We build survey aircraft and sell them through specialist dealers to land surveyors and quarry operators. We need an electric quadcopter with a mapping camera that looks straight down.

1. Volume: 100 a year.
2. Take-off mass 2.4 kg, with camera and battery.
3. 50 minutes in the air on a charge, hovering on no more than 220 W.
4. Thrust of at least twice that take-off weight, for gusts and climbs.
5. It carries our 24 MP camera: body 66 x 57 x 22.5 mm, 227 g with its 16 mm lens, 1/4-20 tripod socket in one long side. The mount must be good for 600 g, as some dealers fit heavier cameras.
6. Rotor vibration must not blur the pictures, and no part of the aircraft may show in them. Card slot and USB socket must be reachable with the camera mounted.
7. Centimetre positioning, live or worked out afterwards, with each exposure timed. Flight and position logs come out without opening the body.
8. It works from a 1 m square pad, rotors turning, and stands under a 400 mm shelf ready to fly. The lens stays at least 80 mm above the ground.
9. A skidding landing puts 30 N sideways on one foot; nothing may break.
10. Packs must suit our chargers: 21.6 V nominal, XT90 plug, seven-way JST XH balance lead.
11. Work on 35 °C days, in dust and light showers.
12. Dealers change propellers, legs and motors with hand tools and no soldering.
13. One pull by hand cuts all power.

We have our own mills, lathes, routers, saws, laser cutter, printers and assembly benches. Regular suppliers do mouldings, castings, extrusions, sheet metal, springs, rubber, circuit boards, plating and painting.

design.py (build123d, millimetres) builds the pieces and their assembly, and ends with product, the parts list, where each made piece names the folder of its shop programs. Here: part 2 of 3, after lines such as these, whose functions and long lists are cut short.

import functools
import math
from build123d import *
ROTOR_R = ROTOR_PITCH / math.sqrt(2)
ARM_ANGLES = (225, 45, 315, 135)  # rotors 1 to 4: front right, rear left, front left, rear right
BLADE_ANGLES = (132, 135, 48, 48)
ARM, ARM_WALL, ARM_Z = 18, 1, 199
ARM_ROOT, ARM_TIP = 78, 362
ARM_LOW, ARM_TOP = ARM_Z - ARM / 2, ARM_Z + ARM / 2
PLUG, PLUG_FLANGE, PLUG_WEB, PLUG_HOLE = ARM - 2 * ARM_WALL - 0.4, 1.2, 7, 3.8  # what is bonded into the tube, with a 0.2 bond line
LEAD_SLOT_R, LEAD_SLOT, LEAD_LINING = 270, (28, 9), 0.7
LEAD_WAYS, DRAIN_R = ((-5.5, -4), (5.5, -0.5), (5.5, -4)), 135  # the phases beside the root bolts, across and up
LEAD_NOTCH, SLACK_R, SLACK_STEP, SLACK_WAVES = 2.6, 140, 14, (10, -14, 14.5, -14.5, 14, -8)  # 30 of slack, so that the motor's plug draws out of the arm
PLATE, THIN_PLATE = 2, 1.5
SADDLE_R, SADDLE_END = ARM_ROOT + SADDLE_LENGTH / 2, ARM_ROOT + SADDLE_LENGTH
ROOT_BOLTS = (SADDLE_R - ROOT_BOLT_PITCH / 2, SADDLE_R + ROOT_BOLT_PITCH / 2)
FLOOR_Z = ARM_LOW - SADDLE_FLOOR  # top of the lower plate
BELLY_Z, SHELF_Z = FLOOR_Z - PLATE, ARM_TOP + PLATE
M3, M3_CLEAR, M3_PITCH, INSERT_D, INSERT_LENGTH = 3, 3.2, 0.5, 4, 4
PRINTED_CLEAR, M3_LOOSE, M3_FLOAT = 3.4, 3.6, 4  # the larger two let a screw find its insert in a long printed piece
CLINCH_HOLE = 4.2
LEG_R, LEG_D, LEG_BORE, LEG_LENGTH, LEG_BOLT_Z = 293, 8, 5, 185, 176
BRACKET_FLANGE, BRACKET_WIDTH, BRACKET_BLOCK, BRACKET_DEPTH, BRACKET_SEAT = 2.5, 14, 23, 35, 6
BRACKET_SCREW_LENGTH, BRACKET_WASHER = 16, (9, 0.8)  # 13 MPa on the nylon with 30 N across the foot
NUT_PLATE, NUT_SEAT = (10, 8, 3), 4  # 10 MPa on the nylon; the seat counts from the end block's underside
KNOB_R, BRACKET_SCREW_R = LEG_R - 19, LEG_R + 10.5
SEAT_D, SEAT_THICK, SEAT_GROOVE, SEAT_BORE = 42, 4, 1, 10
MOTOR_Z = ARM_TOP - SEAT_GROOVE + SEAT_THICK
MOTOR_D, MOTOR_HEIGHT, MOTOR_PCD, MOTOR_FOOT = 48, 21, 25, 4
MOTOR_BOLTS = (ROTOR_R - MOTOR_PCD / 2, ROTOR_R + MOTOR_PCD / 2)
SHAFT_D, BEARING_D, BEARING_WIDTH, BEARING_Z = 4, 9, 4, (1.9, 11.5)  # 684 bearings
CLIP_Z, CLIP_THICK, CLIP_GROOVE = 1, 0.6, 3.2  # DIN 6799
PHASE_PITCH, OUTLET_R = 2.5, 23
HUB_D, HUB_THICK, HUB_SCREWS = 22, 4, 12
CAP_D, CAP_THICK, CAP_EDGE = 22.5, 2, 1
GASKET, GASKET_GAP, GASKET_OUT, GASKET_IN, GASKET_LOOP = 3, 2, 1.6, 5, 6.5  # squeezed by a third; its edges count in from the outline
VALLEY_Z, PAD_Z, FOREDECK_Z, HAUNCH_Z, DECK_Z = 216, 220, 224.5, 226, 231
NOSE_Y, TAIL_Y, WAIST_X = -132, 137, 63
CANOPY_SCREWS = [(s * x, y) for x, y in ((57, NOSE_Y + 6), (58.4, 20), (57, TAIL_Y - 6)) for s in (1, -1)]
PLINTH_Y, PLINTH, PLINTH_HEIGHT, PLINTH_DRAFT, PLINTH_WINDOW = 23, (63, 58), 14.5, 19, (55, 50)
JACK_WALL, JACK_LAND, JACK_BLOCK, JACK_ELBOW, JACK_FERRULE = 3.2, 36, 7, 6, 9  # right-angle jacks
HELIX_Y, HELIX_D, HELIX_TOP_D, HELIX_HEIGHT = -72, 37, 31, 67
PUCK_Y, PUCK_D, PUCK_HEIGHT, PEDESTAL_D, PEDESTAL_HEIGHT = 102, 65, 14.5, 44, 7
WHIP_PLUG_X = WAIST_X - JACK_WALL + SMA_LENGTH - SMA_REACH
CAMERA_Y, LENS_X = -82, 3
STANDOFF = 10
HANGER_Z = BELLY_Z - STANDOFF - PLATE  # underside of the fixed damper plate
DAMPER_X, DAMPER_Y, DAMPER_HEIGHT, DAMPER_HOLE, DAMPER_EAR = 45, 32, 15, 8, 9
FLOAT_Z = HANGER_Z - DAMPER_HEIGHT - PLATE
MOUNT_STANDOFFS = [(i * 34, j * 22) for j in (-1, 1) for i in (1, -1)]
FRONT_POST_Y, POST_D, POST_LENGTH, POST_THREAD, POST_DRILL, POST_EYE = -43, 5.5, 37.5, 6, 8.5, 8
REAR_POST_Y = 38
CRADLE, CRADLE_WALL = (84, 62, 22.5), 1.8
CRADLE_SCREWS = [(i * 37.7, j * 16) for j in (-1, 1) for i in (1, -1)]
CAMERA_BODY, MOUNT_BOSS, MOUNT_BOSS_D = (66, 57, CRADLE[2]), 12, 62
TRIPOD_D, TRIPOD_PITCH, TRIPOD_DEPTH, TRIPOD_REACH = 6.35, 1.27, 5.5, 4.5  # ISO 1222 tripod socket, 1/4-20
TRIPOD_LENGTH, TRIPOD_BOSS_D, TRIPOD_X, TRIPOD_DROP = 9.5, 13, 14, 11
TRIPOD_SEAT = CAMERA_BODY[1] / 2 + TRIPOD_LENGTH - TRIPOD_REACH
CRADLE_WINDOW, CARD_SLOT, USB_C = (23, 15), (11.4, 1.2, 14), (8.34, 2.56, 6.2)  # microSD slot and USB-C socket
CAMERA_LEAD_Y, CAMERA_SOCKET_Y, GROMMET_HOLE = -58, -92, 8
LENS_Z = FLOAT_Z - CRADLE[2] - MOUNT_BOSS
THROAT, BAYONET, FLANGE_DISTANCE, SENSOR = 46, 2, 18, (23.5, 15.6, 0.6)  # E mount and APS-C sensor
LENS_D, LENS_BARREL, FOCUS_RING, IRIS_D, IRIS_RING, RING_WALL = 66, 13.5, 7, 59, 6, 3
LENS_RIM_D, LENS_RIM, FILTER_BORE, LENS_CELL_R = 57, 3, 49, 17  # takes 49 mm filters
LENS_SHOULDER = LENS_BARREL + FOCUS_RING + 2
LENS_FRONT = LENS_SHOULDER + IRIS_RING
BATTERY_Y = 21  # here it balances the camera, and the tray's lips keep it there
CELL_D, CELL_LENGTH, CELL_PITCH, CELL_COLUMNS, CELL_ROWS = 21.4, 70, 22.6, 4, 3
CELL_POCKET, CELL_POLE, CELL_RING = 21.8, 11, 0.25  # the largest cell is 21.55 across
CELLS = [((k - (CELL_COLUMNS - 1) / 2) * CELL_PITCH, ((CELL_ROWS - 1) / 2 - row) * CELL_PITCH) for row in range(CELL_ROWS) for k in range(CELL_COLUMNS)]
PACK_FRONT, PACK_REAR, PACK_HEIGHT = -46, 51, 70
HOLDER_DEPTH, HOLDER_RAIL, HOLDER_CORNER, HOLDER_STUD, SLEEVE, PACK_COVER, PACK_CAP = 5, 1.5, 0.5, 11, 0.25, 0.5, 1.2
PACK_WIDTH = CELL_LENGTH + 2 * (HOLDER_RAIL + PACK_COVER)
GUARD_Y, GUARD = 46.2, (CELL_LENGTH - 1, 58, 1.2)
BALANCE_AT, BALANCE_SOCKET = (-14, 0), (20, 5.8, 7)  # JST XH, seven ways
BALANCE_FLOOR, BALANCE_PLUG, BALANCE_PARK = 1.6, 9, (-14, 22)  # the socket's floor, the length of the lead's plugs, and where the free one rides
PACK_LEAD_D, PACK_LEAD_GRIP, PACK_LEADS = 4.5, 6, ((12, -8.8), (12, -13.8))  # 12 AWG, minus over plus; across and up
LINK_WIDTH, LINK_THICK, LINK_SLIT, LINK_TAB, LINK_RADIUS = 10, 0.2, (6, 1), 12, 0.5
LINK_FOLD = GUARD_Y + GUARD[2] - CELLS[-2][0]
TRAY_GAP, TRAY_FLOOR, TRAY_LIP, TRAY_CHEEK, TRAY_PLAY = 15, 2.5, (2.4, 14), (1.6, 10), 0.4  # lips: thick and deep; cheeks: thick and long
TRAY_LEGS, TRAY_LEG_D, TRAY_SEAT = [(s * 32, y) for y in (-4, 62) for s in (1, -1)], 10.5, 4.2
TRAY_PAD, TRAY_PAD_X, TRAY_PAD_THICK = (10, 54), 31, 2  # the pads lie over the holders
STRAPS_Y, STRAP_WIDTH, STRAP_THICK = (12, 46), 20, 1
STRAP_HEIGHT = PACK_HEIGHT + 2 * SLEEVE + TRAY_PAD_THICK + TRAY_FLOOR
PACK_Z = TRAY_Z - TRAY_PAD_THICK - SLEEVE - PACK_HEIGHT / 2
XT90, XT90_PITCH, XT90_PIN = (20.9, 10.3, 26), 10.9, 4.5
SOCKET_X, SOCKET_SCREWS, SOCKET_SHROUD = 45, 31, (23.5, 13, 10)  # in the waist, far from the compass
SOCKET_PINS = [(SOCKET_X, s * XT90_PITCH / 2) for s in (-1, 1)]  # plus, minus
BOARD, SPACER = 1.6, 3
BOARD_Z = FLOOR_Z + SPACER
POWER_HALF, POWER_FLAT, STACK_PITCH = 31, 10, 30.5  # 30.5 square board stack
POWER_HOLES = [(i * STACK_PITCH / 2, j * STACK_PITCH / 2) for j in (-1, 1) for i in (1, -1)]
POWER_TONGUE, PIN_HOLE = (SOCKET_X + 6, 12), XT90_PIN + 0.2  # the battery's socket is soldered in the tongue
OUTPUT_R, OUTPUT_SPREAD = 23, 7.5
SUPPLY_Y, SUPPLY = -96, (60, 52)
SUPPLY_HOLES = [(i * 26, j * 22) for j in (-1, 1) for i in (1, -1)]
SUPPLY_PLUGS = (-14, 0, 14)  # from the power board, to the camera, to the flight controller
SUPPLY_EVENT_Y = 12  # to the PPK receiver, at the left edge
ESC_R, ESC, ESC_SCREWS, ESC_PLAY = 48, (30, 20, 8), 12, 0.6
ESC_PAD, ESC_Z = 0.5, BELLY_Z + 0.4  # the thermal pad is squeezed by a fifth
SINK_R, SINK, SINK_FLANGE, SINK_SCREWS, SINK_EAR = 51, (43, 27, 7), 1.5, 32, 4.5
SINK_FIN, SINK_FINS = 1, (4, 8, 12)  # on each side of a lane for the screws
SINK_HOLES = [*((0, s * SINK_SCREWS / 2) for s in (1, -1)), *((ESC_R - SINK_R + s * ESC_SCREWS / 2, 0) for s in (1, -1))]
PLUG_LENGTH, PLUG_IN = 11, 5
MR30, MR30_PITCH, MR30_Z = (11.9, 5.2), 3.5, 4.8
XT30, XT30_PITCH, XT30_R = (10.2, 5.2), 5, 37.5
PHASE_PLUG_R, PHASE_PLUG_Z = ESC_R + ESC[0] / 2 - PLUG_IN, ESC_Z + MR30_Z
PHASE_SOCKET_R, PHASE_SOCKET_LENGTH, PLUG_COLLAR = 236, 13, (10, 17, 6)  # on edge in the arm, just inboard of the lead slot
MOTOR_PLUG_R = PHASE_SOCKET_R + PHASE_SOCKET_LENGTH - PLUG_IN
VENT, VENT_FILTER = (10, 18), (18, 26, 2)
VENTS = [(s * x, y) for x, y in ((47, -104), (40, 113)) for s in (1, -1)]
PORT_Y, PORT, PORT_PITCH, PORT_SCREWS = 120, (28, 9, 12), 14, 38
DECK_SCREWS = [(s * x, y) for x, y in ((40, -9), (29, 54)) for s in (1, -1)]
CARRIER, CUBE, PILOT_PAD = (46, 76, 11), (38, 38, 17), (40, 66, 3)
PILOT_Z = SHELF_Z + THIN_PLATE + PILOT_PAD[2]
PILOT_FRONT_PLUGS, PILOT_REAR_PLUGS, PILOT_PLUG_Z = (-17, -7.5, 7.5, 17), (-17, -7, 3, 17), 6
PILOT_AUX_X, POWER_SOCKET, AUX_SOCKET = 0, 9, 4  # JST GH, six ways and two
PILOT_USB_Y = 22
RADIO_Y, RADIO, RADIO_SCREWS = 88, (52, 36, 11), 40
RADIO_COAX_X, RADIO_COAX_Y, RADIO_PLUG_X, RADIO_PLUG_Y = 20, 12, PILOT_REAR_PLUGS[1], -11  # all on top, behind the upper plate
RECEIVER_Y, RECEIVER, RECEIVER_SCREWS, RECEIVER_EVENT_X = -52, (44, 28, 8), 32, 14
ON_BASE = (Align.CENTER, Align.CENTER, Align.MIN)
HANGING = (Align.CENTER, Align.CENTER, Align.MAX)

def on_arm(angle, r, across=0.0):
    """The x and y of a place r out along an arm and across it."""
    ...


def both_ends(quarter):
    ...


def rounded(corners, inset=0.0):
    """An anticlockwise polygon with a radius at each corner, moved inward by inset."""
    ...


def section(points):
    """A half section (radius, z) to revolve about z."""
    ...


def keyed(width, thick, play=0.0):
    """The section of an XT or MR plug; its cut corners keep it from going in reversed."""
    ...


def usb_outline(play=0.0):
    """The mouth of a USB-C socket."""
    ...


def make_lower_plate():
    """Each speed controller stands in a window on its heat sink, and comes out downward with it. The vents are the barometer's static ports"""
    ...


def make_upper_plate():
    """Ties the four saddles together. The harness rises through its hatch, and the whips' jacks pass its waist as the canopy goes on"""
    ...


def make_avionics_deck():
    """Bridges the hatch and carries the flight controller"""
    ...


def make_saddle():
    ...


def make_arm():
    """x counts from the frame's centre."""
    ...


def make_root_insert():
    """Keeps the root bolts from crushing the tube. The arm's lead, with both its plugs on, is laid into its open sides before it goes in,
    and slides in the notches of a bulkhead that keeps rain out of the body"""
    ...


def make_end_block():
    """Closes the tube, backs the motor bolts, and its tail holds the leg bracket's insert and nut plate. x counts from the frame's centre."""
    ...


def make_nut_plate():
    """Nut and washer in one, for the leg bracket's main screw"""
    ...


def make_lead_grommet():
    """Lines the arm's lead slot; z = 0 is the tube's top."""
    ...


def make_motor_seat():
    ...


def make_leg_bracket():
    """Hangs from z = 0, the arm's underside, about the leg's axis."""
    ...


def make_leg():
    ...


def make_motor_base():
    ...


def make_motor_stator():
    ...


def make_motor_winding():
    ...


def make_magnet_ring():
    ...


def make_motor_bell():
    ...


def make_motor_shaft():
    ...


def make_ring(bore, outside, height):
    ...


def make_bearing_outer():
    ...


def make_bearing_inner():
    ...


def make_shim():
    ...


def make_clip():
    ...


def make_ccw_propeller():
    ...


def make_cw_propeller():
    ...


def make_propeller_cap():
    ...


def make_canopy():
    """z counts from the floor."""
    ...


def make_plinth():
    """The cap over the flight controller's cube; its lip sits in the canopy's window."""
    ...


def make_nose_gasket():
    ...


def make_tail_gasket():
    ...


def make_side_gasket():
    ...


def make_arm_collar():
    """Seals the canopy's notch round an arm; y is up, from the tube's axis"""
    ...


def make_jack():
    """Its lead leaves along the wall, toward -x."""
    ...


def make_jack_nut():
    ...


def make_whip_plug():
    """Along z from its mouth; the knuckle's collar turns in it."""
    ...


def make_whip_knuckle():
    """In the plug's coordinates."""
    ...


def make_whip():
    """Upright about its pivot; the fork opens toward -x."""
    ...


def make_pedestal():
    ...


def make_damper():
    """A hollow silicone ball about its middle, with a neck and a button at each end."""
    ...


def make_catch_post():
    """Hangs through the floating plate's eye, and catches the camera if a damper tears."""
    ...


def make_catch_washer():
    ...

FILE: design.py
def make_cradle():
    """Hangs from z = 0; the camera comes in from below, between the four screw bosses. A window in each side gives a finger the camera's card and USB socket."""
    width, depth, height = CRADLE
    with BuildPart() as cradle:
        with BuildSketch():
            RectangleRounded(width, depth, 3.5)
            RectangleRounded(width - 2 * CRADLE_WALL, depth - 2 * CRADLE_WALL, 1.7, mode=Mode.SUBTRACT)
        extrude(amount=-height)
        chamfer(cradle.edges().group_by(Axis.Z)[0], 0.4)
        with Locations(*CRADLE_SCREWS):
            Cylinder(4, 12, align=HANGING)
            Cylinder(INSERT_D / 2, INSERT_LENGTH + 2, align=HANGING, mode=Mode.SUBTRACT)
        with Locations((0, -depth / 2, -10)):
            Box(72, 1, 0.8, mode=Mode.SUBTRACT)
        with Locations((0, -depth / 2, -4), (0, -depth / 2, -20.5)):
            Box(60, 0.6, 0.5, mode=Mode.SUBTRACT)
        with Locations((-24, -depth / 2, -15), (19, -depth / 2, -17)):
            Box(14, 0.8, 2.5, mode=Mode.SUBTRACT)
        with Locations((0, depth / 2 - CRADLE_WALL, -2)):
            Box(50, depth - 2 * CRADLE_WALL - CAMERA_BODY[1], height - 4, align=HANGING)  # the land that the camera is drawn against
        with Locations(Location((TRIPOD_X, TRIPOD_SEAT, -TRIPOD_DROP), (90, 0, 0))):  # the boss sets how far the screw stands out
            Cylinder(TRIPOD_BOSS_D / 2, TRIPOD_SEAT - depth / 2, align=ON_BASE)
            Cylinder(TRIPOD_D / 2 + 0.3, TRIPOD_LENGTH, align=ON_BASE, mode=Mode.SUBTRACT)
        with BuildSketch(Plane.YZ):
            with Locations((0, -TRIPOD_DROP)):
                RectangleRounded(*CRADLE_WINDOW, 3)
        extrude(amount=width, both=True, mode=Mode.SUBTRACT)
    return cradle.part


def make_camera():
    """It looks along z, from its back at z = 0."""
    width, depth, height = CAMERA_BODY
    with BuildPart() as camera:
        Box(width, depth, height, align=ON_BASE)
        fillet(camera.edges().filter_by(Axis.Z), 3)
        with Locations((LENS_X, 0, height)):
            Cylinder(MOUNT_BOSS_D / 2 - 4, MOUNT_BOSS, align=ON_BASE)
        with Locations((LENS_X, 0, height + MOUNT_BOSS)):
            Cylinder(MOUNT_BOSS_D / 2, MOUNT_BOSS - 0.6, align=HANGING)
            Hole(THROAT / 2, depth=FLANGE_DISTANCE)
        with Locations((LENS_X, 0, height + MOUNT_BOSS - BAYONET)):
            Cylinder(THROAT / 2 + BAYONET + 0.1, BAYONET + 0.1, align=HANGING, mode=Mode.SUBTRACT)  # the bayonet's groove
        with Locations((LENS_X, 0, height + MOUNT_BOSS - FLANGE_DISTANCE)):
            Box(*SENSOR, align=ON_BASE)
        with Locations(Location((TRIPOD_X, -depth / 2, TRIPOD_DROP), (-90, 0, 0))):
            Cylinder(TRIPOD_D / 2, TRIPOD_DEPTH, align=ON_BASE, mode=Mode.SUBTRACT)
        with Locations((0, CAMERA_Y - CAMERA_SOCKET_Y)):
            Box(10, 4, 2, align=ON_BASE, mode=Mode.SUBTRACT)  # socket for supply, shutter and flash contact
        with Locations(Plane.YZ.offset(width / 2) * Pos(0, TRIPOD_DROP)):
            Box(*CARD_SLOT, align=HANGING, mode=Mode.SUBTRACT)
        extrude(Plane.YZ.offset(-width / 2) * Pos(0, TRIPOD_DROP) * usb_outline(), USB_C[2], dir=(1, 0, 0), mode=Mode.SUBTRACT)
    return camera.part


def make_lens_barrel():
    """The lens's parts count along z from the mount's face. The focus ring and the iris ring each lie in a groove."""
    r, neck, nose, rim = LENS_D / 2, LENS_BARREL + FOCUS_RING, IRIS_D / 2 - RING_WALL, LENS_FRONT + LENS_RIM
    with BuildPart() as barrel:
        revolve(section([(LENS_CELL_R, -2 * BAYONET), (THROAT / 2, -2 * BAYONET), (THROAT / 2, 0), (r - 0.6, 0), (r, 0.6), (r, LENS_BARREL - 3.5), (r - 0.4, LENS_BARREL - 3.2),
                         (r, LENS_BARREL - 2.9), (r, LENS_BARREL), (r - RING_WALL, LENS_BARREL), (r - RING_WALL, neck), (r - 0.3, neck), (r - 0.3, neck + 1.4),
                         (r - 1, LENS_SHOULDER), (nose, LENS_SHOULDER), (nose, LENS_FRONT), (LENS_RIM_D / 2, LENS_FRONT), (LENS_RIM_D / 2, rim),
                         (FILTER_BORE / 2 + 1, rim), (FILTER_BORE / 2, rim - 1), (FILTER_BORE / 2, LENS_SHOULDER), (LENS_CELL_R, LENS_SHOULDER)]))
        for k in range(3):  # bayonet lugs
            lug = [(THROAT / 2 - 1, -2 * BAYONET), (THROAT / 2 + BAYONET, -2 * BAYONET), (THROAT / 2 + BAYONET, -BAYONET), (THROAT / 2 - 1, -BAYONET)]
            revolve(Rot(0, 0, 120 * k + 20) * section(lug), revolution_arc=50)
        with PolarLocations(r, 12, start_angle=15):
            Box(0.6, 0.5, LENS_BARREL - 3.5, align=ON_BASE, mode=Mode.SUBTRACT)
        with Locations(Rot(0, 0, 90) * Pos(r, 0, 1.6) * Rot(0, 90, 0)):  # the bayonet's index pip
            Cylinder(1, 0.8)
    return barrel.part


def make_focus_ring():
    return make_ring(LENS_D - 2 * RING_WALL, LENS_D - 0.4, FOCUS_RING)


def make_iris_ring():
    return make_ring(IRIS_D - 2 * RING_WALL, IRIS_D, IRIS_RING)


def make_lens_cell():
    face = FILTER_BORE / 2 - 0.1
    with BuildPart() as cell:
        with BuildSketch(Plane.XZ):
            with BuildLine():
                Polyline((0, LENS_FRONT), (0, 0), (LENS_CELL_R, 0), (LENS_CELL_R, LENS_SHOULDER), (face, LENS_SHOULDER), (face, LENS_FRONT), (12, LENS_FRONT - 2.5))
                TangentArc((0, LENS_FRONT), (12, LENS_FRONT - 2.5), tangent=(1, 0))  # the front glass
            make_face()
        revolve(axis=Axis.Z)
    return cell.part


# Battery

def make_tray():
    """y counts from the frame's centre, z = 0 is the floor's underside. A lip at each end and four cheeks locate the pack; the legs leave room for air over it."""
    half, front, rear = PACK_WIDTH / 2 + SLEEVE, BATTERY_Y + PACK_FRONT - PACK_COVER - TRAY_PLAY, BATTERY_Y + PACK_REAR + PACK_CAP + TRAY_PLAY
    (lip, drop), (cheek, cheek_length), top = TRAY_LIP, TRAY_CHEEK, TRAY_FLOOR + TRAY_GAP
    middle, length, wide = (front + rear) / 2, rear - front, 2 * (half + TRAY_PLAY)
    with BuildPart() as tray:
        with BuildSketch(Plane.XY.offset(TRAY_FLOOR)):
            with Locations((0, middle)):
                RectangleRounded(wide + 2 * cheek, length + 2 * lip, 2.5)
        extrude(amount=-TRAY_FLOOR - drop)
        with Locations((0, middle)):
            Box(wide, length, drop, align=HANGING, mode=Mode.SUBTRACT)
        chamfer(tray.faces().sort_by(Axis.Z)[0].inner_wires()[0].edges(), 0.7)
        with BuildSketch():
            with Locations((0, middle)):
                with GridLocations(2 * half + 10, 0, 2, 1):
                    RectangleRounded(10, length - 2 * cheek_length, 1.5)  # the straps and the battery's plug pass here
                with GridLocations(0, length / 2 - 2, 1, 2):
                    RectangleRounded(48, length / 2 - 10, 6)
        extrude(amount=drop, both=True, mode=Mode.SUBTRACT)
        for x, y in TRAY_LEGS:  # a rib from each leg to its lip
            end = front if y < middle else rear
            with Locations((x, (y + end) / 2, TRAY_FLOOR)):
                Box(2, abs(end - y), 5, align=ON_BASE)
        with Locations(*TRAY_LEGS):
            Cylinder(TRAY_LEG_D / 2, top, align=ON_BASE)
            Cylinder(3.75, top - TRAY_SEAT, align=ON_BASE, mode=Mode.SUBTRACT)
            Hole(M3_LOOSE / 2)
    return tray.part


def make_pad(width, length, thick):
    with BuildPart() as pad:
        with BuildSketch():
            RectangleRounded(width, length, 3)
        extrude(amount=thick)
    return pad.part


def make_tray_pad():
    return make_pad(*TRAY_PAD, TRAY_PAD_THICK)


def make_cell():
    """The plus pole is at +z; the rim round it is the can, which is minus."""
    r, end, pole = CELL_D / 2, CELL_LENGTH / 2, CELL_POLE / 2
    with BuildPart() as cell:
        revolve(section([(0, -end), (r, -end), (r, end - CELL_RING), (pole + 2, end - CELL_RING), (pole + 2, end - 1), (pole, end - 1), (pole, end), (0, end)]))
        fillet(cell.edges().filter_by(GeomType.CIRCLE).group_by(SortBy.RADIUS)[-1], 0.6)
    return cell.part


def make_cell_ring():
    """Keeps the link on the plus pole off the can's rim."""
    return make_ring(CELL_POLE + 1, CELL_D - 1, CELL_RING)


def make_cell_holder():
    """x runs along the pack, z = 0 is the cells' end. Two rails and six studs stop the cells, keep the links apart and back the side cover."""
    with BuildPart() as holder:
        with BuildSketch(Plane.XY.offset(-HOLDER_DEPTH)):
            with Locations(((PACK_FRONT + PACK_REAR) / 2, 0)):
                RectangleRounded(PACK_REAR - PACK_FRONT, PACK_HEIGHT, HOLDER_CORNER)
        extrude(amount=HOLDER_DEPTH + HOLDER_RAIL)
        with BuildSketch():
            Rectangle(2 * PACK_REAR + 2, (CELL_ROWS - 1) * CELL_PITCH + LINK_WIDTH + 4)
            with GridLocations(CELL_PITCH, CELL_PITCH, CELL_COLUMNS - 1, CELL_ROWS - 1):
                RectangleRounded(HOLDER_STUD, HOLDER_STUD, 1, mode=Mode.SUBTRACT)
        extrude(amount=HOLDER_RAIL, mode=Mode.SUBTRACT)
        with Locations(*CELLS):
            Cylinder(CELL_POCKET / 2, HOLDER_DEPTH, align=HANGING, mode=Mode.SUBTRACT)
        with GridLocations(CELL_PITCH, CELL_PITCH, CELL_COLUMNS - 1, CELL_ROWS - 1):
            Hole(4)
        with Locations((GUARD_Y + GUARD[2] / 2, 0)):
            Box(GUARD[2] + 0.3, GUARD[1] + 0.4, HOLDER_DEPTH, align=HANGING, mode=Mode.SUBTRACT)
        with Locations((GUARD_Y + GUARD[2], 0)):
            with GridLocations(0, CELL_PITCH, 1, CELL_ROWS):  # room for the end links' tabs and their solder
                Box(2, LINK_WIDTH + 1, HOLDER_DEPTH, align=HANGING, mode=Mode.SUBTRACT)
    return holder.part


def make_link(columns, rows=1, tail=0.0):
    """A copper strip over so many cells, from the first one's axis; it is laser-welded on both sides of a slit at each cell."""
    length, height = (columns - 1) * CELL_PITCH + LINK_WIDTH + tail, (rows - 1) * CELL_PITCH + LINK_WIDTH
    with BuildPart() as link:
        with BuildSketch():
            with Locations(((length - LINK_WIDTH) / 2, 0)):
                RectangleRounded(length, height, 2)
                if rows > 1:
                    RectangleRounded(length - 2 * LINK_WIDTH, height - 2 * LINK_WIDTH, 2, mode=Mode.SUBTRACT)
            with Locations(((columns - 1) * CELL_PITCH / 2, 0)):
                with GridLocations(CELL_PITCH, CELL_PITCH, columns, rows):
                    SlotOverall(*LINK_SLIT, mode=Mode.SUBTRACT)
        extrude(amount=LINK_THICK)
    return link.part


def make_long_link():
    return make_link(4)


def make_cross_link():
    return make_link(2, 2)


def make_end_link():
    """Its tab is folded round the protection board's edge, and lies on a pad there."""
    start, back = -LINK_WIDTH / 2, LINK_FOLD + LINK_THICK
    with BuildPart() as link:
        with BuildSketch(Plane.XZ):
            add(rounded([(start, 0, 0), (LINK_FOLD, 0, LINK_RADIUS), (LINK_FOLD, -LINK_TAB, 0), (back, -LINK_TAB, 0), (back, LINK_THICK, LINK_RADIUS + LINK_THICK), (start, LINK_THICK, 0)]))
        extrude(amount=LINK_WIDTH / 2, both=True)
        fillet([*link.edges().filter_by(Axis.Z).group_by(Axis.X)[0], *link.edges().filter_by(Axis.X).group_by(Axis.Z)[0]], 2)
        with BuildSketch():
            with Locations((0, 0), (CELL_PITCH, 0)):
                SlotOverall(*LINK_SLIT)
        extrude(amount=LINK_THICK, mode=Mode.SUBTRACT)
    return link.part


def make_guard_board():
    """z points aft and y down, here and on the rear cap."""
    with BuildPart() as board:
        Box(*GUARD, align=ON_BASE)
        with Locations((0, 0, GUARD[2])):
            with Locations((12, CELL_PITCH)):
                Box(12, 6, 3, align=ON_BASE)  # the fuse
            with Locations((-10, -18), (0, -18)):
                Box(6, 8, 1.5, align=ON_BASE)  # the charge switches
            with Locations(BALANCE_AT):
                Box(*BALANCE_SOCKET, align=ON_BASE)
                with Locations((0, 0, BALANCE_SOCKET[2])):
                    Box(*(size - 1.6 for size in BALANCE_SOCKET), align=HANGING, mode=Mode.SUBTRACT)
    return board.part


def make_balance_plug():
    """One end of the balance lead; z = 0 is the end that goes in."""
    with BuildPart() as plug:
        Box(BALANCE_SOCKET[0] - 1.7, BALANCE_SOCKET[1] - 1.7, BALANCE_PLUG, align=ON_BASE)
    return plug.part


def make_pack_cover(width):
    """An insulating sheet over one face of the pack."""
    with BuildPart() as cover:
        with BuildSketch():
            RectangleRounded(width, PACK_HEIGHT, HOLDER_CORNER)
        extrude(amount=PACK_COVER)
    return cover.part


def make_pack_front():
    return make_pack_cover(PACK_WIDTH)


def make_pack_side():
    return make_pack_cover(PACK_REAR - PACK_FRONT)


def make_pack_rear():
    """A cap over the board. The leads are potted in its spout, which takes their pull."""
    (x, upper), (_, lower) = PACK_LEADS
    with BuildPart() as cap:
        with BuildSketch():
            RectangleRounded(PACK_WIDTH, PACK_HEIGHT, HOLDER_CORNER)
            with Locations(BALANCE_AT):
                Rectangle(BALANCE_SOCKET[0] + 0.6, BALANCE_SOCKET[1] + 0.6, mode=Mode.SUBTRACT)
        extrude(amount=PACK_CAP)
        for margin, mode in ((3.6, Mode.ADD), (0.6, Mode.SUBTRACT)):
            with BuildSketch():
                with Locations((x, -(upper + lower) / 2)):
                    SlotCenterToCenter(upper - lower, PACK_LEAD_D + margin, rotation=90)
            extrude(amount=PACK_LEAD_GRIP, mode=mode)
        with Locations((*BALANCE_PARK, PACK_CAP)):  # a pocket for the balance lead's free plug
            Box(BALANCE_SOCKET[0] + 0.8, BALANCE_SOCKET[1] + 0.8, PACK_LEAD_GRIP - PACK_CAP, align=ON_BASE)
            Box(BALANCE_SOCKET[0] - 1.6, BALANCE_SOCKET[1] - 1.6, PACK_LEAD_GRIP - PACK_CAP, align=ON_BASE, mode=Mode.SUBTRACT)
    return cap.part


def make_band(width, height, thick, length):
    """A closed band round a rectangle, along y."""
    with BuildPart() as band:
        with BuildSketch(Plane.XZ):
            RectangleRounded(width + 2 * thick, height + 2 * thick, thick)
            Rectangle(width, height, mode=Mode.SUBTRACT)
        extrude(amount=length / 2, both=True)
    return band.part


def make_sleeve():
    """Shrunk on, so a little smaller than the holders."""
    return make_band(PACK_WIDTH - 0.04, PACK_HEIGHT - 0.04, SLEEVE, PACK_REAR - PACK_FRONT + 2 * PACK_COVER)


def make_strap():
    return make_band(PACK_WIDTH + 2 * SLEEVE, STRAP_HEIGHT, STRAP_THICK, STRAP_WIDTH)


def make_battery_socket():
    """Its flange lies between the lower plate and the power board, and takes the plug's push and pull."""
    width, thick, depth = SOCKET_SHROUD
    with BuildPart() as socket:
        with BuildSketch():
            RectangleRounded(SOCKET_SCREWS + 8, thick, 3)
        extrude(amount=SPACER)
        with BuildSketch():
            RectangleRounded(width, thick, 2)
        extrude(amount=-depth)
        extrude(keyed(*XT90[:2], 0.1), -depth, mode=Mode.SUBTRACT)
        with Locations((0, 0, 1 - depth)):
            with GridLocations(XT90_PITCH, 0, 2, 1):
                Cylinder(XT90_PIN / 2, depth + SPACER + BOARD, align=ON_BASE)
        with GridLocations(SOCKET_SCREWS, 0, 2, 1):
            Cylinder(M3 / 2, SPACER, align=ON_BASE, mode=Mode.SUBTRACT)
    return socket.part


def make_battery_plug():
    with BuildPart() as plug:
        extrude(keyed(*XT90[:2]), -XT90[2])
        with GridLocations(XT90_PITCH, 0, 2, 1):
            Cylinder(XT90_PIN / 2 - 0.01, SOCKET_SHROUD[2] - 0.5, align=HANGING, mode=Mode.SUBTRACT)
    return plug.part


# Boards and avionics

def make_board(corners, holes, pins=()):
    with BuildPart() as board:
        with BuildSketch():
            add(rounded(corners))
            for spots, d in ((holes, M3_CLEAR), (pins, PIN_HOLE)):
                for spot in spots:
                    with Locations(spot):
                        Circle(d / 2, mode=Mode.SUBTRACT)
        extrude(amount=BOARD)
    return board.part


def power_outline():
    """An octagon between the four controllers, with a tongue toward +x."""
    reach, half = POWER_TONGUE
    lower = [(-POWER_HALF, -POWER_FLAT, 2), (-POWER_FLAT, -POWER_HALF, 2), (POWER_FLAT, -POWER_HALF, 2), (POWER_HALF + POWER_FLAT - half, -half, 2), (reach, -half, 2)]
    return [*lower, *((x, -y, r) for x, y, r in reversed(lower))]


def make_power_board():
    return make_board(power_outline(), POWER_HOLES, SOCKET_PINS)


def make_supply_board():
    return make_board(both_ends([(SUPPLY[0] / 2, -SUPPLY[1] / 2, 3)]), SUPPLY_HOLES)


def make_heat_sink():
    """Closes a controller's window from below, with its fins in the open air. z = 0 is the face that the controller lies on, and the fins point along z."""
    length, width, height = SINK
    ear = SINK_SCREWS / 2 + SINK_EAR
    with BuildPart() as sink:
        with BuildSketch():
            add(rounded(both_ends([(SINK_EAR - 1, -ear, 3), (SINK_EAR + 3, -width / 2, 4), (length / 2, -width / 2, 1)])))
            with Locations(*SINK_HOLES):
                Circle(M3_CLEAR / 2, mode=Mode.SUBTRACT)
        extrude(amount=SINK_FLANGE)
        with Locations(*((0, s * y) for y in SINK_FINS for s in (1, -1))):
            Box(length, SINK_FIN, height, align=ON_BASE)
    return sink.part


def make_controller_pad():
    with BuildPart() as pad:
        add(make_pad(ESC[0] - 2, ESC[1] - 2, ESC_PAD))
        with GridLocations(ESC_SCREWS, 0, 2, 1):
            Hole(M3_FLOAT / 2)
    return pad.part


def make_vent_filter():
    return make_pad(*VENT_FILTER)


def make_pilot_pad():
    return make_pad(*PILOT_PAD)


def make_speed_controller():
    """The phases plug into its outer end, the supply into its top."""
    with BuildPart() as controller:
        Box(*ESC, align=ON_BASE)
        fillet(controller.edges().filter_by(Axis.Z), 2)
        extrude(Plane.YZ.offset(ESC[0] / 2) * Pos(0, MR30_Z) * keyed(*MR30, 0.05), PLUG_IN, dir=(-1, 0, 0), mode=Mode.SUBTRACT)
        extrude(Pos(XT30_R - ESC_R, 0, ESC[2]) * Rot(0, 0, 90) * keyed(*XT30, 0.05), PLUG_IN, dir=(0, 0, -1), mode=Mode.SUBTRACT)
        with GridLocations(ESC_SCREWS, 0, 2, 1):
            Cylinder(M3 / 2, 5, align=ON_BASE, mode=Mode.SUBTRACT)
    return controller.part


def make_phase_plug():
    with BuildPart() as plug:
        extrude(Plane.YZ * keyed(*MR30), PLUG_LENGTH, dir=(1, 0, 0))
    return plug.part


def make_phase_socket():
    with BuildPart() as socket:
        extrude(Plane.YZ * keyed(*MR30, 0.5), PHASE_SOCKET_LENGTH, dir=(1, 0, 0))
        extrude(Plane.YZ.offset(PHASE_SOCKET_LENGTH) * keyed(*MR30, 0.05), PLUG_IN, dir=(-1, 0, 0), mode=Mode.SUBTRACT)
    return socket.part


def make_plug_collar():
    """Wedges the motor's plug and socket in the arm, off its wet floor. Rain drains past its corners, and its two wings fold back in the lead slot."""
    width, span, thick = PLUG_COLLAR
    with BuildPart() as collar:
        with BuildSketch() as cross:
            Rectangle(width, span)
            Rectangle(span, width / 2)
            fillet(cross.vertices(), 1)
            RectangleRounded(MR30[1] + 0.6, MR30[0] + 0.6, 1, mode=Mode.SUBTRACT)
        extrude(amount=thick)
    return collar.part


def make_power_plug():
    with BuildPart() as plug:
        extrude(keyed(*XT30), PLUG_LENGTH)
    return plug.part


def make_data_port():
    """Two USB-C sockets, flush with the belly; z = 0 is the lower plate's top."""
    with BuildPart() as port:
        with BuildSketch():
            RectangleRounded(PORT_SCREWS + 8, PORT[1] + 3, 3)
        extrude(amount=4)
        with BuildSketch(Plane.XY.offset(-PLATE)):
            RectangleRounded(*PORT[:2], 2)
        extrude(amount=PORT[2])
        with BuildSketch(Plane.XY.offset(-PLATE)):
            with GridLocations(PORT_PITCH, 0, 2, 1):
                add(usb_outline())
        extrude(amount=USB_C[2], mode=Mode.SUBTRACT)
        with GridLocations(PORT_SCREWS, 0, 2, 1):
            Cylinder(M3 / 2, 4, align=ON_BASE, mode=Mode.SUBTRACT)
    return port.part


def make_port_cap():
    with BuildPart() as cap:
        with BuildSketch():
            RectangleRounded(PORT[0] + 2, PORT[1] + 3, 3)
        extrude(amount=-1.5)
        with BuildSketch():
            with GridLocations(PORT_PITCH, 0, 2, 1):
                add(usb_outline(0.15))
        extrude(amount=3)
        with Locations((0, PORT[1] / 2)):
            Box(8, 1.5, 6, align=HANGING)  # the tab to pull it by
    return cap.part


def make_flight_controller():
    with BuildPart() as pilot:
        Box(*CARRIER, align=ON_BASE)
        with Locations((0, 0, CARRIER[2])):
            Box(*CUBE, align=ON_BASE)
        fillet(pilot.edges().filter_by(Axis.Z), 1.5)
        with Locations(*((x, -CARRIER[1] / 2, PILOT_PLUG_Z) for x in PILOT_FRONT_PLUGS), *((x, CARRIER[1] / 2, PILOT_PLUG_Z) for x in PILOT_REAR_PLUGS)):
            Box(8, 3, 4.2, mode=Mode.SUBTRACT)  # JST GH sockets
        for x, width in ((PILOT_FRONT_PLUGS[2], POWER_SOCKET), (PILOT_AUX_X, AUX_SOCKET)):
            with Locations((x, -CARRIER[1] / 2, PILOT_PLUG_Z)):
                Box(width, 3, 4.2, mode=Mode.SUBTRACT)
        extrude(Plane.YZ.offset(CARRIER[0] / 2) * Pos(PILOT_USB_Y, PILOT_PLUG_Z) * usb_outline(), USB_C[2], dir=(-1, 0, 0), mode=Mode.SUBTRACT)
    return pilot.part


def make_module(size, screws):
    with BuildPart() as module:
        Box(*size, align=ON_BASE)
        fillet(module.edges().filter_by(Axis.Z), 2)
        with GridLocations(screws, 0, 2, 1):
            Cylinder(M3 / 2, 5, align=ON_BASE, mode=Mode.SUBTRACT)
    return module.part


def make_radio():
    with BuildPart() as radio:
        add(make_module(RADIO, RADIO_SCREWS))
        with Locations(*((s * RADIO_COAX_X, RADIO_COAX_Y, RADIO[2]) for s in (1, -1))):
            Cylinder(1.8, 4)  # MMCX sockets
        with Locations((RADIO_PLUG_X, RADIO_PLUG_Y, RADIO[2])):
            Box(8, 4.2, 3, mode=Mode.SUBTRACT)
    return radio.part


def make_receiver():
    with BuildPart() as receiver:
        add(make_module(RECEIVER, RECEIVER_SCREWS))
        with Locations((RECEIVER[0] / 2, 0, RECEIVER[2] / 2)):
            Cylinder(1.8, 4, rotation=(0, 90, 0))
        with Locations((PILOT_FRONT_PLUGS[1], RECEIVER[1] / 2, RECEIVER[2] / 2)):
            Box(8, 3, 4.2, mode=Mode.SUBTRACT)
        with Locations((RECEIVER_EVENT_X, -RECEIVER[1] / 2, RECEIVER[2] / 2)):
            Box(4, 3, 4.2, mode=Mode.SUBTRACT)  # the event input
        extrude(Plane.YZ.offset(-RECEIVER[0] / 2) * Pos(0, RECEIVER[2] - 1.8) * usb_outline(), 3, dir=(1, 0, 0), mode=Mode.SUBTRACT)
    return receiver.part


def make_grommet():
    neck = GROMMET_HOLE / 2
    with BuildPart() as grommet:
        revolve(section([(1.8, -1.5), (neck, -1.5), (neck + 0.8, -0.6), (neck + 0.8, 0), (neck, 0), (neck, PLATE), (neck + 1.5, PLATE), (neck + 1.5, PLATE + 1), (3, PLATE + 1), (1.8, 0.5)]))
    return grommet.part


# Standard parts

def make_screw(length, head_d=5.7, head=1.65, d=M3, key=2):
    """ISO 7380 button head."""
    with BuildPart() as screw:
        with BuildSketch(Plane.XZ):
            with BuildLine():
                Polyline((0.7 * key, head), (0, head), (0, -length), (d / 2 - 0.3, -length), (d / 2, 0.3 - length), (d / 2, 0), (head_d / 2, 0), (head_d / 2, 0.25))
                RadiusArc((head_d / 2, 0.25), (0.7 * key, head), -head_d / 2)
            make_face()
        revolve(axis=Axis.Z)
        with BuildSketch(Plane.XY.offset(head)):
            RegularPolygon(key / 2, 6, major_radius=False)
        extrude(amount=-0.65 * head, mode=Mode.SUBTRACT)
    return screw.part

def make_bracket_screw():
    """A socket cap screw on its captive washer; z = 0 is the washer's underside."""
    washer, thick = BRACKET_WASHER[0] / 2, BRACKET_WASHER[1]
    top, tip = thick + 3, thick - BRACKET_SCREW_LENGTH
    with BuildPart() as screw:
        revolve(section([(0, top), (2.5, top), (2.75, top - 0.3), (2.75, thick), (washer, thick), (washer, 0), (M3 / 2, 0), (M3 / 2, tip + 0.3), (1.2, tip), (0, tip)]))
        with BuildSketch(Plane.XY.offset(top)):
            RegularPolygon(1.25, 6, major_radius=False)
        extrude(amount=-1.6, mode=Mode.SUBTRACT)
    return screw.part


def make_flanged_screw(length):
    """ISO 7380-2 button head with a collar."""
    with BuildPart() as screw:
        add(make_screw(length))
        Cylinder(3.45, 0.5, align=ON_BASE)
    return screw.part


def make_thumb_screw():
    with BuildPart() as screw:
        revolve(section([(0, 11), (4, 11), (5.5, 9.5), (5.5, 2.5), (4, 1), (4, 0), (M3 / 2, 0), (M3 / 2, -7.7), (1.2, -8), (0, -8)]))
        with PolarLocations(5.8, 12):
            Cylinder(0.7, 11, align=ON_BASE, mode=Mode.SUBTRACT)
    return screw.part


def make_hexagon(height):
    with BuildPart() as hexagon:
        with BuildSketch():
            RegularPolygon(2.75, 6, major_radius=False)
            Circle(M3 / 2, mode=Mode.SUBTRACT)
        extrude(amount=height)
    return hexagon.part


def make_lock_nut():
    with BuildPart() as nut:
        add(make_hexagon(2.4))
        revolve(section([(M3 / 2, 2.4), (2.6, 2.4), (2.6, 3.4), (2.2, 4), (M3 / 2, 4)]))
    return nut.part


def make_clinch_nut():
    with BuildPart() as nut:
        revolve(section([(M3 / 2, -0.9), (CLINCH_HOLE / 2, -0.9), (CLINCH_HOLE / 2, 0), (3.15, 0), (3.15, 1.5), (M3 / 2, 1.5)]))
    return nut.part


def make_insert():
    with BuildPart() as insert:
        Cylinder(INSERT_D / 2, INSERT_LENGTH, align=HANGING)
        Hole(M3 / 2)
    return insert.part


# Cables

def cable(d, colour, *corners, place=Location()):
    """A lead on the frame along straight runs, with a bend of a little over three diameters' radius at each corner."""
    spots = [(place * Pos(*corner)).position for corner in corners]
    ways = [(b - a).normalized() for a, b in zip(spots, spots[1:])]
    through = [(spots[0], ways[0])]
    for spot, a, b in zip(spots[1:], ways, ways[1:]):
        run = 3.3 * d * math.tan(math.radians(a.get_angle(b)) / 2)
        through += [(spot - a * run, a), (spot + b * run, b)]
    through.append((spots[-1], ways[-1]))
    return {"d": d, "finish": f"{colour} rubber", "through": [["frame", list(spot), list(way)] for spot, way in through]}


def harness():
    pads, plugs, crawl = BOARD_Z + BOARD, BOARD_Z + BOARD + 2.2, ARM_TOP - 4
    pilot_z, pilot_front, pilot_rear = PILOT_Z + PILOT_PLUG_Z, PLINTH_Y - CARRIER[1] / 2 + 1.5, PLINTH_Y + CARRIER[1] / 2 - 1.5
    esc_top, supply_edge, guard = ESC_Z + ESC[2], SUPPLY_Y + SUPPLY[1] / 2, BATTERY_Y + GUARD_Y
    leads = []
    for (x, z), (_, pin), colour in zip(PACK_LEADS, reversed(SOCKET_PINS), ("black", "red")):  # taped one over the other, low under the tail
        turn = BATTERY_Y + PACK_REAR + PACK_LEAD_GRIP + 15
        leads.append(cable(PACK_LEAD_D, colour, (x, guard + GUARD[2], PACK_Z + z), (x, turn, PACK_Z + z), (SOCKET_X, turn, PACK_Z + z),
                           (SOCKET_X, pin, PACK_Z + z), (SOCKET_X, pin, FLOOR_Z - XT90[2])))
    flank, edge, lane = CELL_LENGTH / 2 + LINK_THICK + 0.55, CELL_PITCH + LINK_WIDTH / 2 - 0.5, CELL_PITCH + LINK_WIDTH / 2 + 1
    front, rear = BATTERY_Y + CELLS[0][0], BATTERY_Y + CELLS[-1][0] + 3.5
    for side in (1, -1):  # balance wires, from the front cross links along the rails and from the links that end at the rear
        leads.append(cable(1, "white", (side * flank, front, PACK_Z - side * edge), (side * flank, front + 10, PACK_Z - side * lane), (side * flank, guard, PACK_Z - side * lane)))
    leads += [cable(1, "white", (side * flank, rear, PACK_Z + z), (side * flank, guard, PACK_Z + z)) for side, z in ((1, CELL_PITCH), (-1, -CELL_PITCH), (-1, CELL_PITCH / 2))]
    balance_x, loop, parked = BALANCE_AT[0], guard + 43, PACK_Z - BALANCE_PARK[1]
    leads.append(cable(3, "black", (balance_x, guard + GUARD[2] + BALANCE_FLOOR + BALANCE_PLUG, PACK_Z), (balance_x, loop, PACK_Z), (balance_x, loop, parked),
                       (balance_x, BATTERY_Y + PACK_REAR + PACK_CAP + BALANCE_PLUG, parked)))  # the balance lead's seven wires
    for angle in ARM_ANGLES:
        arm, plug_top = Rot(0, 0, angle), esc_top + PLUG_LENGTH - PLUG_IN
        for side, colour in ((1, "red"), (-1, "black")):  # an arch from the power board down into the controller
            land, pin, apex = (OUTPUT_R, side * OUTPUT_SPREAD), (XT30_R, side * XT30_PITCH / 2), plug_top + 7.5
            leads.append(cable(2.2, colour, (*land, pads), (*land, apex), (*pin, apex), (*pin, plug_top), place=arm))
        for phase, (channel, up) in zip((-1, 0, 1), LEAD_WAYS):
            y, z, pin, plug_end, motor_plug_end = phase * PHASE_PITCH, ARM_Z + up, phase * MR30_PITCH, PHASE_PLUG_R + PLUG_LENGTH, MOTOR_PLUG_R + PLUG_LENGTH
            waves = [(SLACK_R + k * SLACK_STEP, y, ARM_Z + crest) for k, crest in enumerate(SLACK_WAVES)]
            leads.append(cable(2.2, "black", (plug_end, pin, PHASE_PLUG_Z), (plug_end + 4, pin, PHASE_PLUG_Z), (ARM_ROOT + 4, channel, z), (SADDLE_END + 3, channel, z),
                               (SLACK_R - SLACK_STEP + 1, y, z), *waves, (PHASE_SOCKET_R - 12, y, ARM_Z + pin), (PHASE_SOCKET_R - 3, 0, ARM_Z + pin), (PHASE_SOCKET_R, 0, ARM_Z + pin), place=arm))
            leads.append(cable(2.2, "black", (motor_plug_end, 0, ARM_Z + pin), (motor_plug_end + 4, 0, ARM_Z + pin), (LEAD_SLOT_R - 2, y, ARM_Z + 4 + pin / 2),
                               (LEAD_SLOT_R + 9, y, ARM_TOP + 3.5), (ROTOR_R - OUTLET_R - 8, y, MOTOR_Z + 2), (ROTOR_R - OUTLET_R, y, MOTOR_Z + 2), place=arm))
        x, y = on_arm(angle, ESC_R + 6)
        plug, window, end = math.copysign(PILOT_FRONT_PLUGS[-1], x), *((-27, pilot_front) if y < 0 else (70, pilot_rear))
        leads.append(cable(1.6, "white", (x, y, esc_top), (x, y, crawl), *([(plug, y, crawl)] if y < 0 else []), (plug, window, crawl), (plug, window, pilot_z), (plug, end, pilot_z)))
    inlet, camera, outlet = SUPPLY_PLUGS
    branch = outlet - 2.2  # flash and trigger leave the plug beside the six power wires
    puck, event_y, jack_x = PILOT_REAR_PLUGS[2], SUPPLY_Y + SUPPLY_EVENT_Y, WAIST_X - JACK_WALL - JACK_ELBOW
    receiver_z, jack_z, loop_z, coax_z = SHELF_Z + RECEIVER[2] / 2, FOREDECK_Z - JACK_WALL - JACK_ELBOW, HANGER_Z - DAMPER_HEIGHT / 2, SHELF_Z + 3.4
    port_top, usb_z, radio_coax = BELLY_Z + PORT[2], SHELF_Z + RECEIVER[2] - 1.8, RADIO_Y + RADIO_COAX_Y
    return leads + [
        cable(2.6, "red", (0, -POWER_HALF, plugs), (0, -38, plugs), (inlet, -56, plugs), (inlet, supply_edge, plugs)),
        cable(2.4, "black", (outlet, supply_edge, plugs), (outlet, -50, plugs), (PILOT_FRONT_PLUGS[2], -27, plugs + 5), (PILOT_FRONT_PLUGS[2], -27, pilot_z), (PILOT_FRONT_PLUGS[2], pilot_front, pilot_z)),
        cable(1.6, "yellow", (branch, supply_edge, plugs), (branch, -52, plugs), (PILOT_AUX_X, -27, plugs + 5), (PILOT_AUX_X, -27, pilot_z), (PILOT_AUX_X, pilot_front, pilot_z)),
        cable(2.8, "black", (camera, supply_edge, plugs), (camera, CAMERA_LEAD_Y, plugs), (camera, CAMERA_LEAD_Y, loop_z),
              (camera, CAMERA_SOCKET_Y, loop_z), (camera, CAMERA_SOCKET_Y, FLOAT_Z - 2)),  # its S gives with the dampers
        cable(1.6, "yellow", (SUPPLY[0] / 2, event_y, plugs), (SUPPLY[0] / 2 + 8, event_y, plugs), (SUPPLY[0] / 2 + 8, event_y, crawl + 2), (RECEIVER_EVENT_X, event_y, receiver_z),
              (RECEIVER_EVENT_X, RECEIVER_Y - RECEIVER[1] / 2 + 1.5, receiver_z)),  # the exposure's pulse
        cable(2, "black", (PILOT_FRONT_PLUGS[1], pilot_front, pilot_z), (PILOT_FRONT_PLUGS[1], -20, pilot_z), (PILOT_FRONT_PLUGS[1], -33, receiver_z), (PILOT_FRONT_PLUGS[1], RECEIVER_Y + RECEIVER[1] / 2 - 1.5, receiver_z)),
        cable(2, "black", (RADIO_PLUG_X, pilot_rear, pilot_z), (RADIO_PLUG_X, RADIO_Y + RADIO_PLUG_Y, pilot_z), (RADIO_PLUG_X, RADIO_Y + RADIO_PLUG_Y, FLOOR_Z + RADIO[2] - 1.5)),
        # The data port's two USB leads, to the flight controller and to the PPK receiver.
        cable(2.6, "black", (PORT_PITCH / 2, PORT_Y, port_top), (PORT_PITCH / 2, PORT_Y, usb_z), (PORT_PITCH / 2, 100, usb_z), (36, 72, usb_z),
              (36, PLINTH_Y + PILOT_USB_Y, pilot_z), (CARRIER[0] / 2, PLINTH_Y + PILOT_USB_Y, pilot_z)),
        cable(2.6, "black", (-PORT_PITCH / 2, PORT_Y, port_top), (-PORT_PITCH / 2, PORT_Y, usb_z), (-PORT_PITCH / 2, 100, usb_z), (-32, 72, usb_z),
              (-32, RECEIVER_Y, usb_z), (-RECEIVER[0] / 2, RECEIVER_Y, usb_z)),
        # The canopy's four leads lie above the upper plate, and are long enough to lift it by 60 and reach their plugs.
        cable(2.4, "black", (puck, pilot_rear, pilot_z), (puck, 78, pilot_z), (25, 92, pilot_z), (25, PUCK_Y + 20, pilot_z), (0, PUCK_Y + 20, pilot_z),
              (0, PUCK_Y, pilot_z), (0, PUCK_Y, DECK_Z + PEDESTAL_HEIGHT + 1)),
        cable(1.6, "brown", (0, HELIX_Y - JACK_FERRULE, jack_z), (0, HELIX_Y - 35, jack_z), (33, HELIX_Y - 35, jack_z),
              (33, RECEIVER_Y, receiver_z), (RECEIVER[0] / 2 + 2, RECEIVER_Y, receiver_z)),
        *(cable(1.6, "brown", (s * jack_x, 0, ARM_Z + JACK_FERRULE), (s * jack_x, 0, coax_z), (s * jack_x, 20, coax_z), (s * 44, 60, coax_z), (s * 44, 122, coax_z),
                (s * RADIO_COAX_X, 122, coax_z), (s * RADIO_COAX_X, radio_coax, coax_z), (s * RADIO_COAX_X, radio_coax, FLOOR_Z + RADIO[2] + 2)) for s in (1, -1)),
    ]


if __name__ == "__main__":
    FLIP, ALONG_X, ALONG_Y, ON_EDGE = Rot(180, 0, 0), Rot(0, 90, 0), Rot(-90, 0, 0), Rot(90, 0, 0)
    arms = [Rot(0, 0, angle) for angle in ARM_ANGLES]
    motors = [arm * Pos(ROTOR_R, 0, MOTOR_Z) for arm in arms]
    rotors = [Pos(motor.position) * Rot(0, 0, angle) for motor, angle in zip(motors, BLADE_ANGLES)]
    sides = [Rot(0, 0, 0), Rot(0, 0, 180)]
    mount, pack, socket = Pos(0, CAMERA_Y), Pos(0, BATTERY_Y, PACK_Z), Pos(SOCKET_X, 0, FLOOR_Z) * Rot(0, 0, 90)
    lens = mount * Pos(LENS_X, 0, LENS_Z) * FLIP
    left, right = pack * Pos(CELL_LENGTH / 2, 0) * Location(Plane.YZ), pack * Pos(-CELL_LENGTH / 2, 0) * Location(Plane.YZ) * FLIP
    standoffs = [mount * Pos(*at) for at in MOUNT_STANDOFFS]
    sink_screws, tray_legs = [arm * Pos(SINK_R, s * SINK_SCREWS / 2) for arm in arms for s in (1, -1)], [Pos(*at) for at in TRAY_LEGS]
    board_posts = [*(Pos(*at) for at in POWER_HOLES), *(Pos(x, SUPPLY_Y + y) for x, y in SUPPLY_HOLES)]
    posts = [mount * Pos(0, y, HANGER_Z - POST_LENGTH) for y in (FRONT_POST_Y, REAR_POST_Y)]
    whip_plugs = [side * Pos(WHIP_PLUG_X, 0, ARM_Z) * ALONG_X for side in sides]
    cells = [pack * Pos(0, y, z) * Rot(0, 90 if (k % CELL_COLUMNS // 2 + k // CELL_COLUMNS) % 2 else -90, 0) for k, (y, z) in enumerate(CELLS)]

    saddle, tube, root_insert, end_block, seat = make_saddle(), make_arm(), make_root_insert(), make_end_block(), make_motor_seat()
    bracket, leg, cap, side_gasket, controller_pad = make_leg_bracket(), make_leg(), make_propeller_cap(), make_side_gasket(), make_controller_pad()
    base, stator, winding, magnets, bell, shaft = make_motor_base(), make_motor_stator(), make_motor_winding(), make_magnet_ring(), make_motor_bell(), make_motor_shaft()
    outer_ring, inner_ring, shim, clip = make_bearing_outer(), make_bearing_inner(), make_shim(), make_clip()
    ccw, cw, controller = make_ccw_propeller(), make_cw_propeller(), make_speed_controller()
    jack, jack_nut, whip_plug, knuckle, whip = make_jack(), make_jack_nut(), make_whip_plug(), make_whip_knuckle(), make_whip()
    damper, post, catch, cell, holder = make_damper(), make_catch_post(), make_catch_washer(), make_cell(), make_cell_holder()
    long_link, end_link, strap, cell_ring, tray_pad = make_long_link(), make_end_link(), make_strap(), make_cell_ring(), make_tray_pad()
    collar, lead_grommet, phase_plug, clinch_nut = make_arm_collar(), make_lead_grommet(), make_phase_plug(), make_clinch_nut()
    phase_socket, plug_collar, power_plug, sink, vent_filter = make_phase_socket(), make_plug_collar(), make_power_plug(), make_heat_sink(), make_vent_filter()
    cross_link, pack_side, tray_screw = make_cross_link(), make_pack_side(), make_flanged_screw(8)
    nut_plate, balance_plug = make_nut_plate(), make_balance_plug()
    screw = {length: make_screw(length) for length in (6, 8, 10, 12, 20, 25, 30)}
    bracket_screw, thumb_screw, nut, insert = make_bracket_screw(), make_thumb_screw(), make_lock_nut(), make_insert()
    standoff, spacer, washer = make_hexagon(STANDOFF), make_ring(M3_CLEAR, 6, SPACER), make_ring(M3_CLEAR, 7, 0.5)

    assembly = Compound(children=[
        Pos(0, 0, BELLY_Z) * make_lower_plate(),  # Lower plate-1
        Pos(0, 0, ARM_TOP) * make_upper_plate(),  # Upper plate-1
        *[arm * Pos(SADDLE_R, 0, FLOOR_Z) * saddle for arm in arms],  # Saddle
        *[arm * Pos(0, 0, ARM_Z) * tube for arm in arms],  # Arm
        *[arm * Pos(SADDLE_R, 0, ARM_Z) * root_insert for arm in arms],  # Root insert
        *[arm * Pos(SADDLE_END, 0, ARM_Z) * Location(Plane.YZ) * collar for arm in arms],  # Arm collar
        *[arm * Pos(LEAD_SLOT_R, 0, ARM_TOP) * lead_grommet for arm in arms],  # Lead grommet
        *[arm * Pos(r, 0, SHELF_Z) * screw[30] for arm in arms for r in ROOT_BOLTS],  # Root bolt
        *[arm * Pos(r, 0, BELLY_Z) * FLIP * nut for arm in arms for r in ROOT_BOLTS],  # Root nut
        *[arm * Pos(0, 0, ARM_Z) * end_block for arm in arms],  # End block
        *[arm * Pos(KNOB_R, 0, ARM_Z - PLUG / 2) * FLIP * insert for arm in arms],  # Block insert
        *[arm * Pos(BRACKET_SCREW_R, 0, ARM_Z - PLUG / 2 + NUT_SEAT) * nut_plate for arm in arms],  # Nut plate
        *[arm * Pos(LEG_R, 0, ARM_LOW) * bracket for arm in arms],  # Leg bracket
        *[arm * Pos(BRACKET_SCREW_R, 0, ARM_LOW - BRACKET_SEAT) * FLIP * bracket_screw for arm in arms],  # Bracket screw
        *[arm * Pos(KNOB_R, 0, ARM_LOW - BRACKET_FLANGE) * FLIP * thumb_screw for arm in arms],  # Thumb screw
        *[arm * Pos(LEG_R, 0, 0) * leg for arm in arms],  # Leg
        *[arm * Pos(LEG_R, BRACKET_WIDTH / 2, LEG_BOLT_Z) * ALONG_Y * screw[20] for arm in arms],  # Leg bolt
        *[arm * Pos(LEG_R, -BRACKET_WIDTH / 2, LEG_BOLT_Z) * ALONG_Y * FLIP * nut for arm in arms],  # Leg nut
        *[motor * Pos(0, 0, -SEAT_THICK) * seat for motor in motors],  # Motor seat
        *[motor * Pos(0, s * MOTOR_PCD / 2, -SEAT_THICK) * FLIP * screw[8] for motor in motors for s in (1, -1)],  # Seat screw
        *[arm * Pos(r, 0, ARM_LOW) * FLIP * washer for arm in arms for r in MOTOR_BOLTS],  # Motor washer
        *[arm * Pos(r, 0, ARM_LOW - 0.5) * FLIP * screw[25] for arm in arms for r in MOTOR_BOLTS],  # Motor bolt
        *[motor * base for motor in motors],  # Motor base
        *[motor * stator for motor in motors],  # Motor stator
        *[motor * winding for motor in motors],  # Motor winding
        *[motor * Pos(0, 0, z) * outer_ring for motor in motors for z in BEARING_Z],  # Bearing outer ring
        *[rotor * Pos(0, 0, z) * inner_ring for rotor in rotors for z in BEARING_Z],  # Bearing inner ring
        *[rotor * shaft for rotor in rotors],  # Motor shaft
        *[rotor * Pos(0, 0, CLIP_Z + CLIP_THICK) * shim for rotor in rotors],  # Motor shim
        *[rotor * Pos(0, 0, CLIP_Z) * clip for rotor in rotors],  # Motor clip
        *[rotor * magnets for rotor in rotors],  # Magnet ring
        *[rotor * bell for rotor in rotors],  # Motor bell
        *[rotor * Pos(0, 0, MOTOR_HEIGHT) * ccw for rotor in rotors[:2]],  # CCW propeller
        *[rotor * Pos(0, 0, MOTOR_HEIGHT) * cw for rotor in rotors[2:]],  # CW propeller
        *[rotor * Pos(0, 0, MOTOR_HEIGHT + HUB_THICK) * cap for rotor in rotors],  # Propeller cap
        *[rotor * Pos(s * HUB_SCREWS / 2, 0, MOTOR_HEIGHT + HUB_THICK + CAP_THICK) * screw[10] for rotor in rotors for s in (1, -1)],  # Propeller screw
        *[at * Pos(0, 0, FLOOR_Z) * spacer for at in board_posts],  # Board spacer
        Pos(0, 0, BOARD_Z) * make_power_board(),  # Power board-1
        Pos(0, SUPPLY_Y, BOARD_Z) * make_supply_board(),  # Supply board-1
        *[at * Pos(0, 0, BOARD_Z + BOARD) * screw[12] for at in board_posts],  # Board screw
        *[at * Pos(0, 0, BELLY_Z) * FLIP * nut for at in board_posts],  # Board nut
        *[at * Pos(0, 0, FLOOR_Z) * clinch_nut for at in sink_screws + tray_legs],  # Belly nut
        *[arm * Pos(SINK_R, 0, BELLY_Z) * FLIP * sink for arm in arms],  # Heat sink
        *[at * Pos(0, 0, BELLY_Z - SINK_FLANGE) * FLIP * screw[6] for at in sink_screws],  # Sink screw
        *[arm * Pos(ESC_R, 0, BELLY_Z) * controller_pad for arm in arms],  # Controller pad
        *[arm * Pos(ESC_R, 0, ESC_Z) * controller for arm in arms],  # Speed controller
        *[arm * Pos(ESC_R + s * ESC_SCREWS / 2, 0, BELLY_Z - SINK_FLANGE) * FLIP * screw[6] for arm in arms for s in (1, -1)],  # Controller screw
        *[arm * Pos(XT30_R, 0, ESC_Z + ESC[2] - PLUG_IN) * Rot(0, 0, 90) * power_plug for arm in arms],  # Power plug
        *[arm * at * phase_plug for at in (Pos(PHASE_PLUG_R, 0, PHASE_PLUG_Z), Pos(MOTOR_PLUG_R, 0, ARM_Z) * ON_EDGE) for arm in arms],  # Phase plug
        *[arm * Pos(PHASE_SOCKET_R, 0, ARM_Z) * ON_EDGE * phase_socket for arm in arms],  # Phase socket
        *[arm * Pos(PHASE_SOCKET_R + 1, 0, ARM_Z) * Location(Plane.YZ) * plug_collar for arm in arms],  # Plug collar
        *[Pos(x, y, FLOOR_Z) * vent_filter for x, y in VENTS],  # Vent filter
        Pos(0, PORT_Y, FLOOR_Z) * make_data_port(),  # Data port-1
        *[Pos(s * PORT_SCREWS / 2, PORT_Y, BELLY_Z) * FLIP * screw[6] for s in (1, -1)],  # Port screw
        Pos(0, PORT_Y, BELLY_Z) * make_port_cap(),  # Port cap-1
        Pos(0, RADIO_Y, FLOOR_Z) * make_radio(),  # Radio-1
        *[Pos(s * RADIO_SCREWS / 2, RADIO_Y, BELLY_Z) * FLIP * screw[6] for s in (1, -1)],  # Radio screw
        Pos(0, RECEIVER_Y, SHELF_Z) * make_receiver(),  # PPK receiver-1
        *[Pos(s * RECEIVER_SCREWS / 2, RECEIVER_Y, ARM_TOP) * FLIP * screw[6] for s in (1, -1)],  # Receiver screw
        Pos(0, 0, SHELF_Z) * make_avionics_deck(),  # Avionics deck-1
        *[Pos(x, y, ARM_TOP) * FLIP * clinch_nut for x, y in DECK_SCREWS],  # Deck nut
        *[Pos(x, y, SHELF_Z + THIN_PLATE) * screw[6] for x, y in DECK_SCREWS],  # Deck screw
        Pos(0, PLINTH_Y, SHELF_Z + THIN_PLATE) * make_pilot_pad(),  # Pilot pad-1
        Pos(0, PLINTH_Y, PILOT_Z) * make_flight_controller(),  # Flight controller-1
        Pos(0, CAMERA_LEAD_Y, BELLY_Z) * make_grommet(),  # Grommet-1
        socket * make_battery_socket(),  # Battery socket-1
        *[socket * Pos(s * SOCKET_SCREWS / 2, 0, -PLATE) * FLIP * screw[6] for s in (1, -1)],  # Socket screw
        Pos(0, 0, FLOOR_Z) * make_nose_gasket(),  # Nose gasket-1
        Pos(0, 0, FLOOR_Z) * make_tail_gasket(),  # Tail gasket-1
        *[at * side_gasket for at in (Pos(0, 0, FLOOR_Z), Pos(0, 0, FLOOR_Z + GASKET) * Rot(0, 180, 0))],  # Side gasket
        Location() * make_canopy(),  # Canopy-1
        *[Pos(x, y, FLOOR_Z) * FLIP * insert for x, y in CANOPY_SCREWS],  # Canopy insert
        *[Pos(x, y, BELLY_Z) * FLIP * screw[6] for x, y in CANOPY_SCREWS],  # Canopy screw
        Pos(0, PLINTH_Y, DECK_Z) * make_plinth(),  # Plinth-1
        Pos(0, PUCK_Y, DECK_Z) * make_pedestal(),  # Pedestal-1
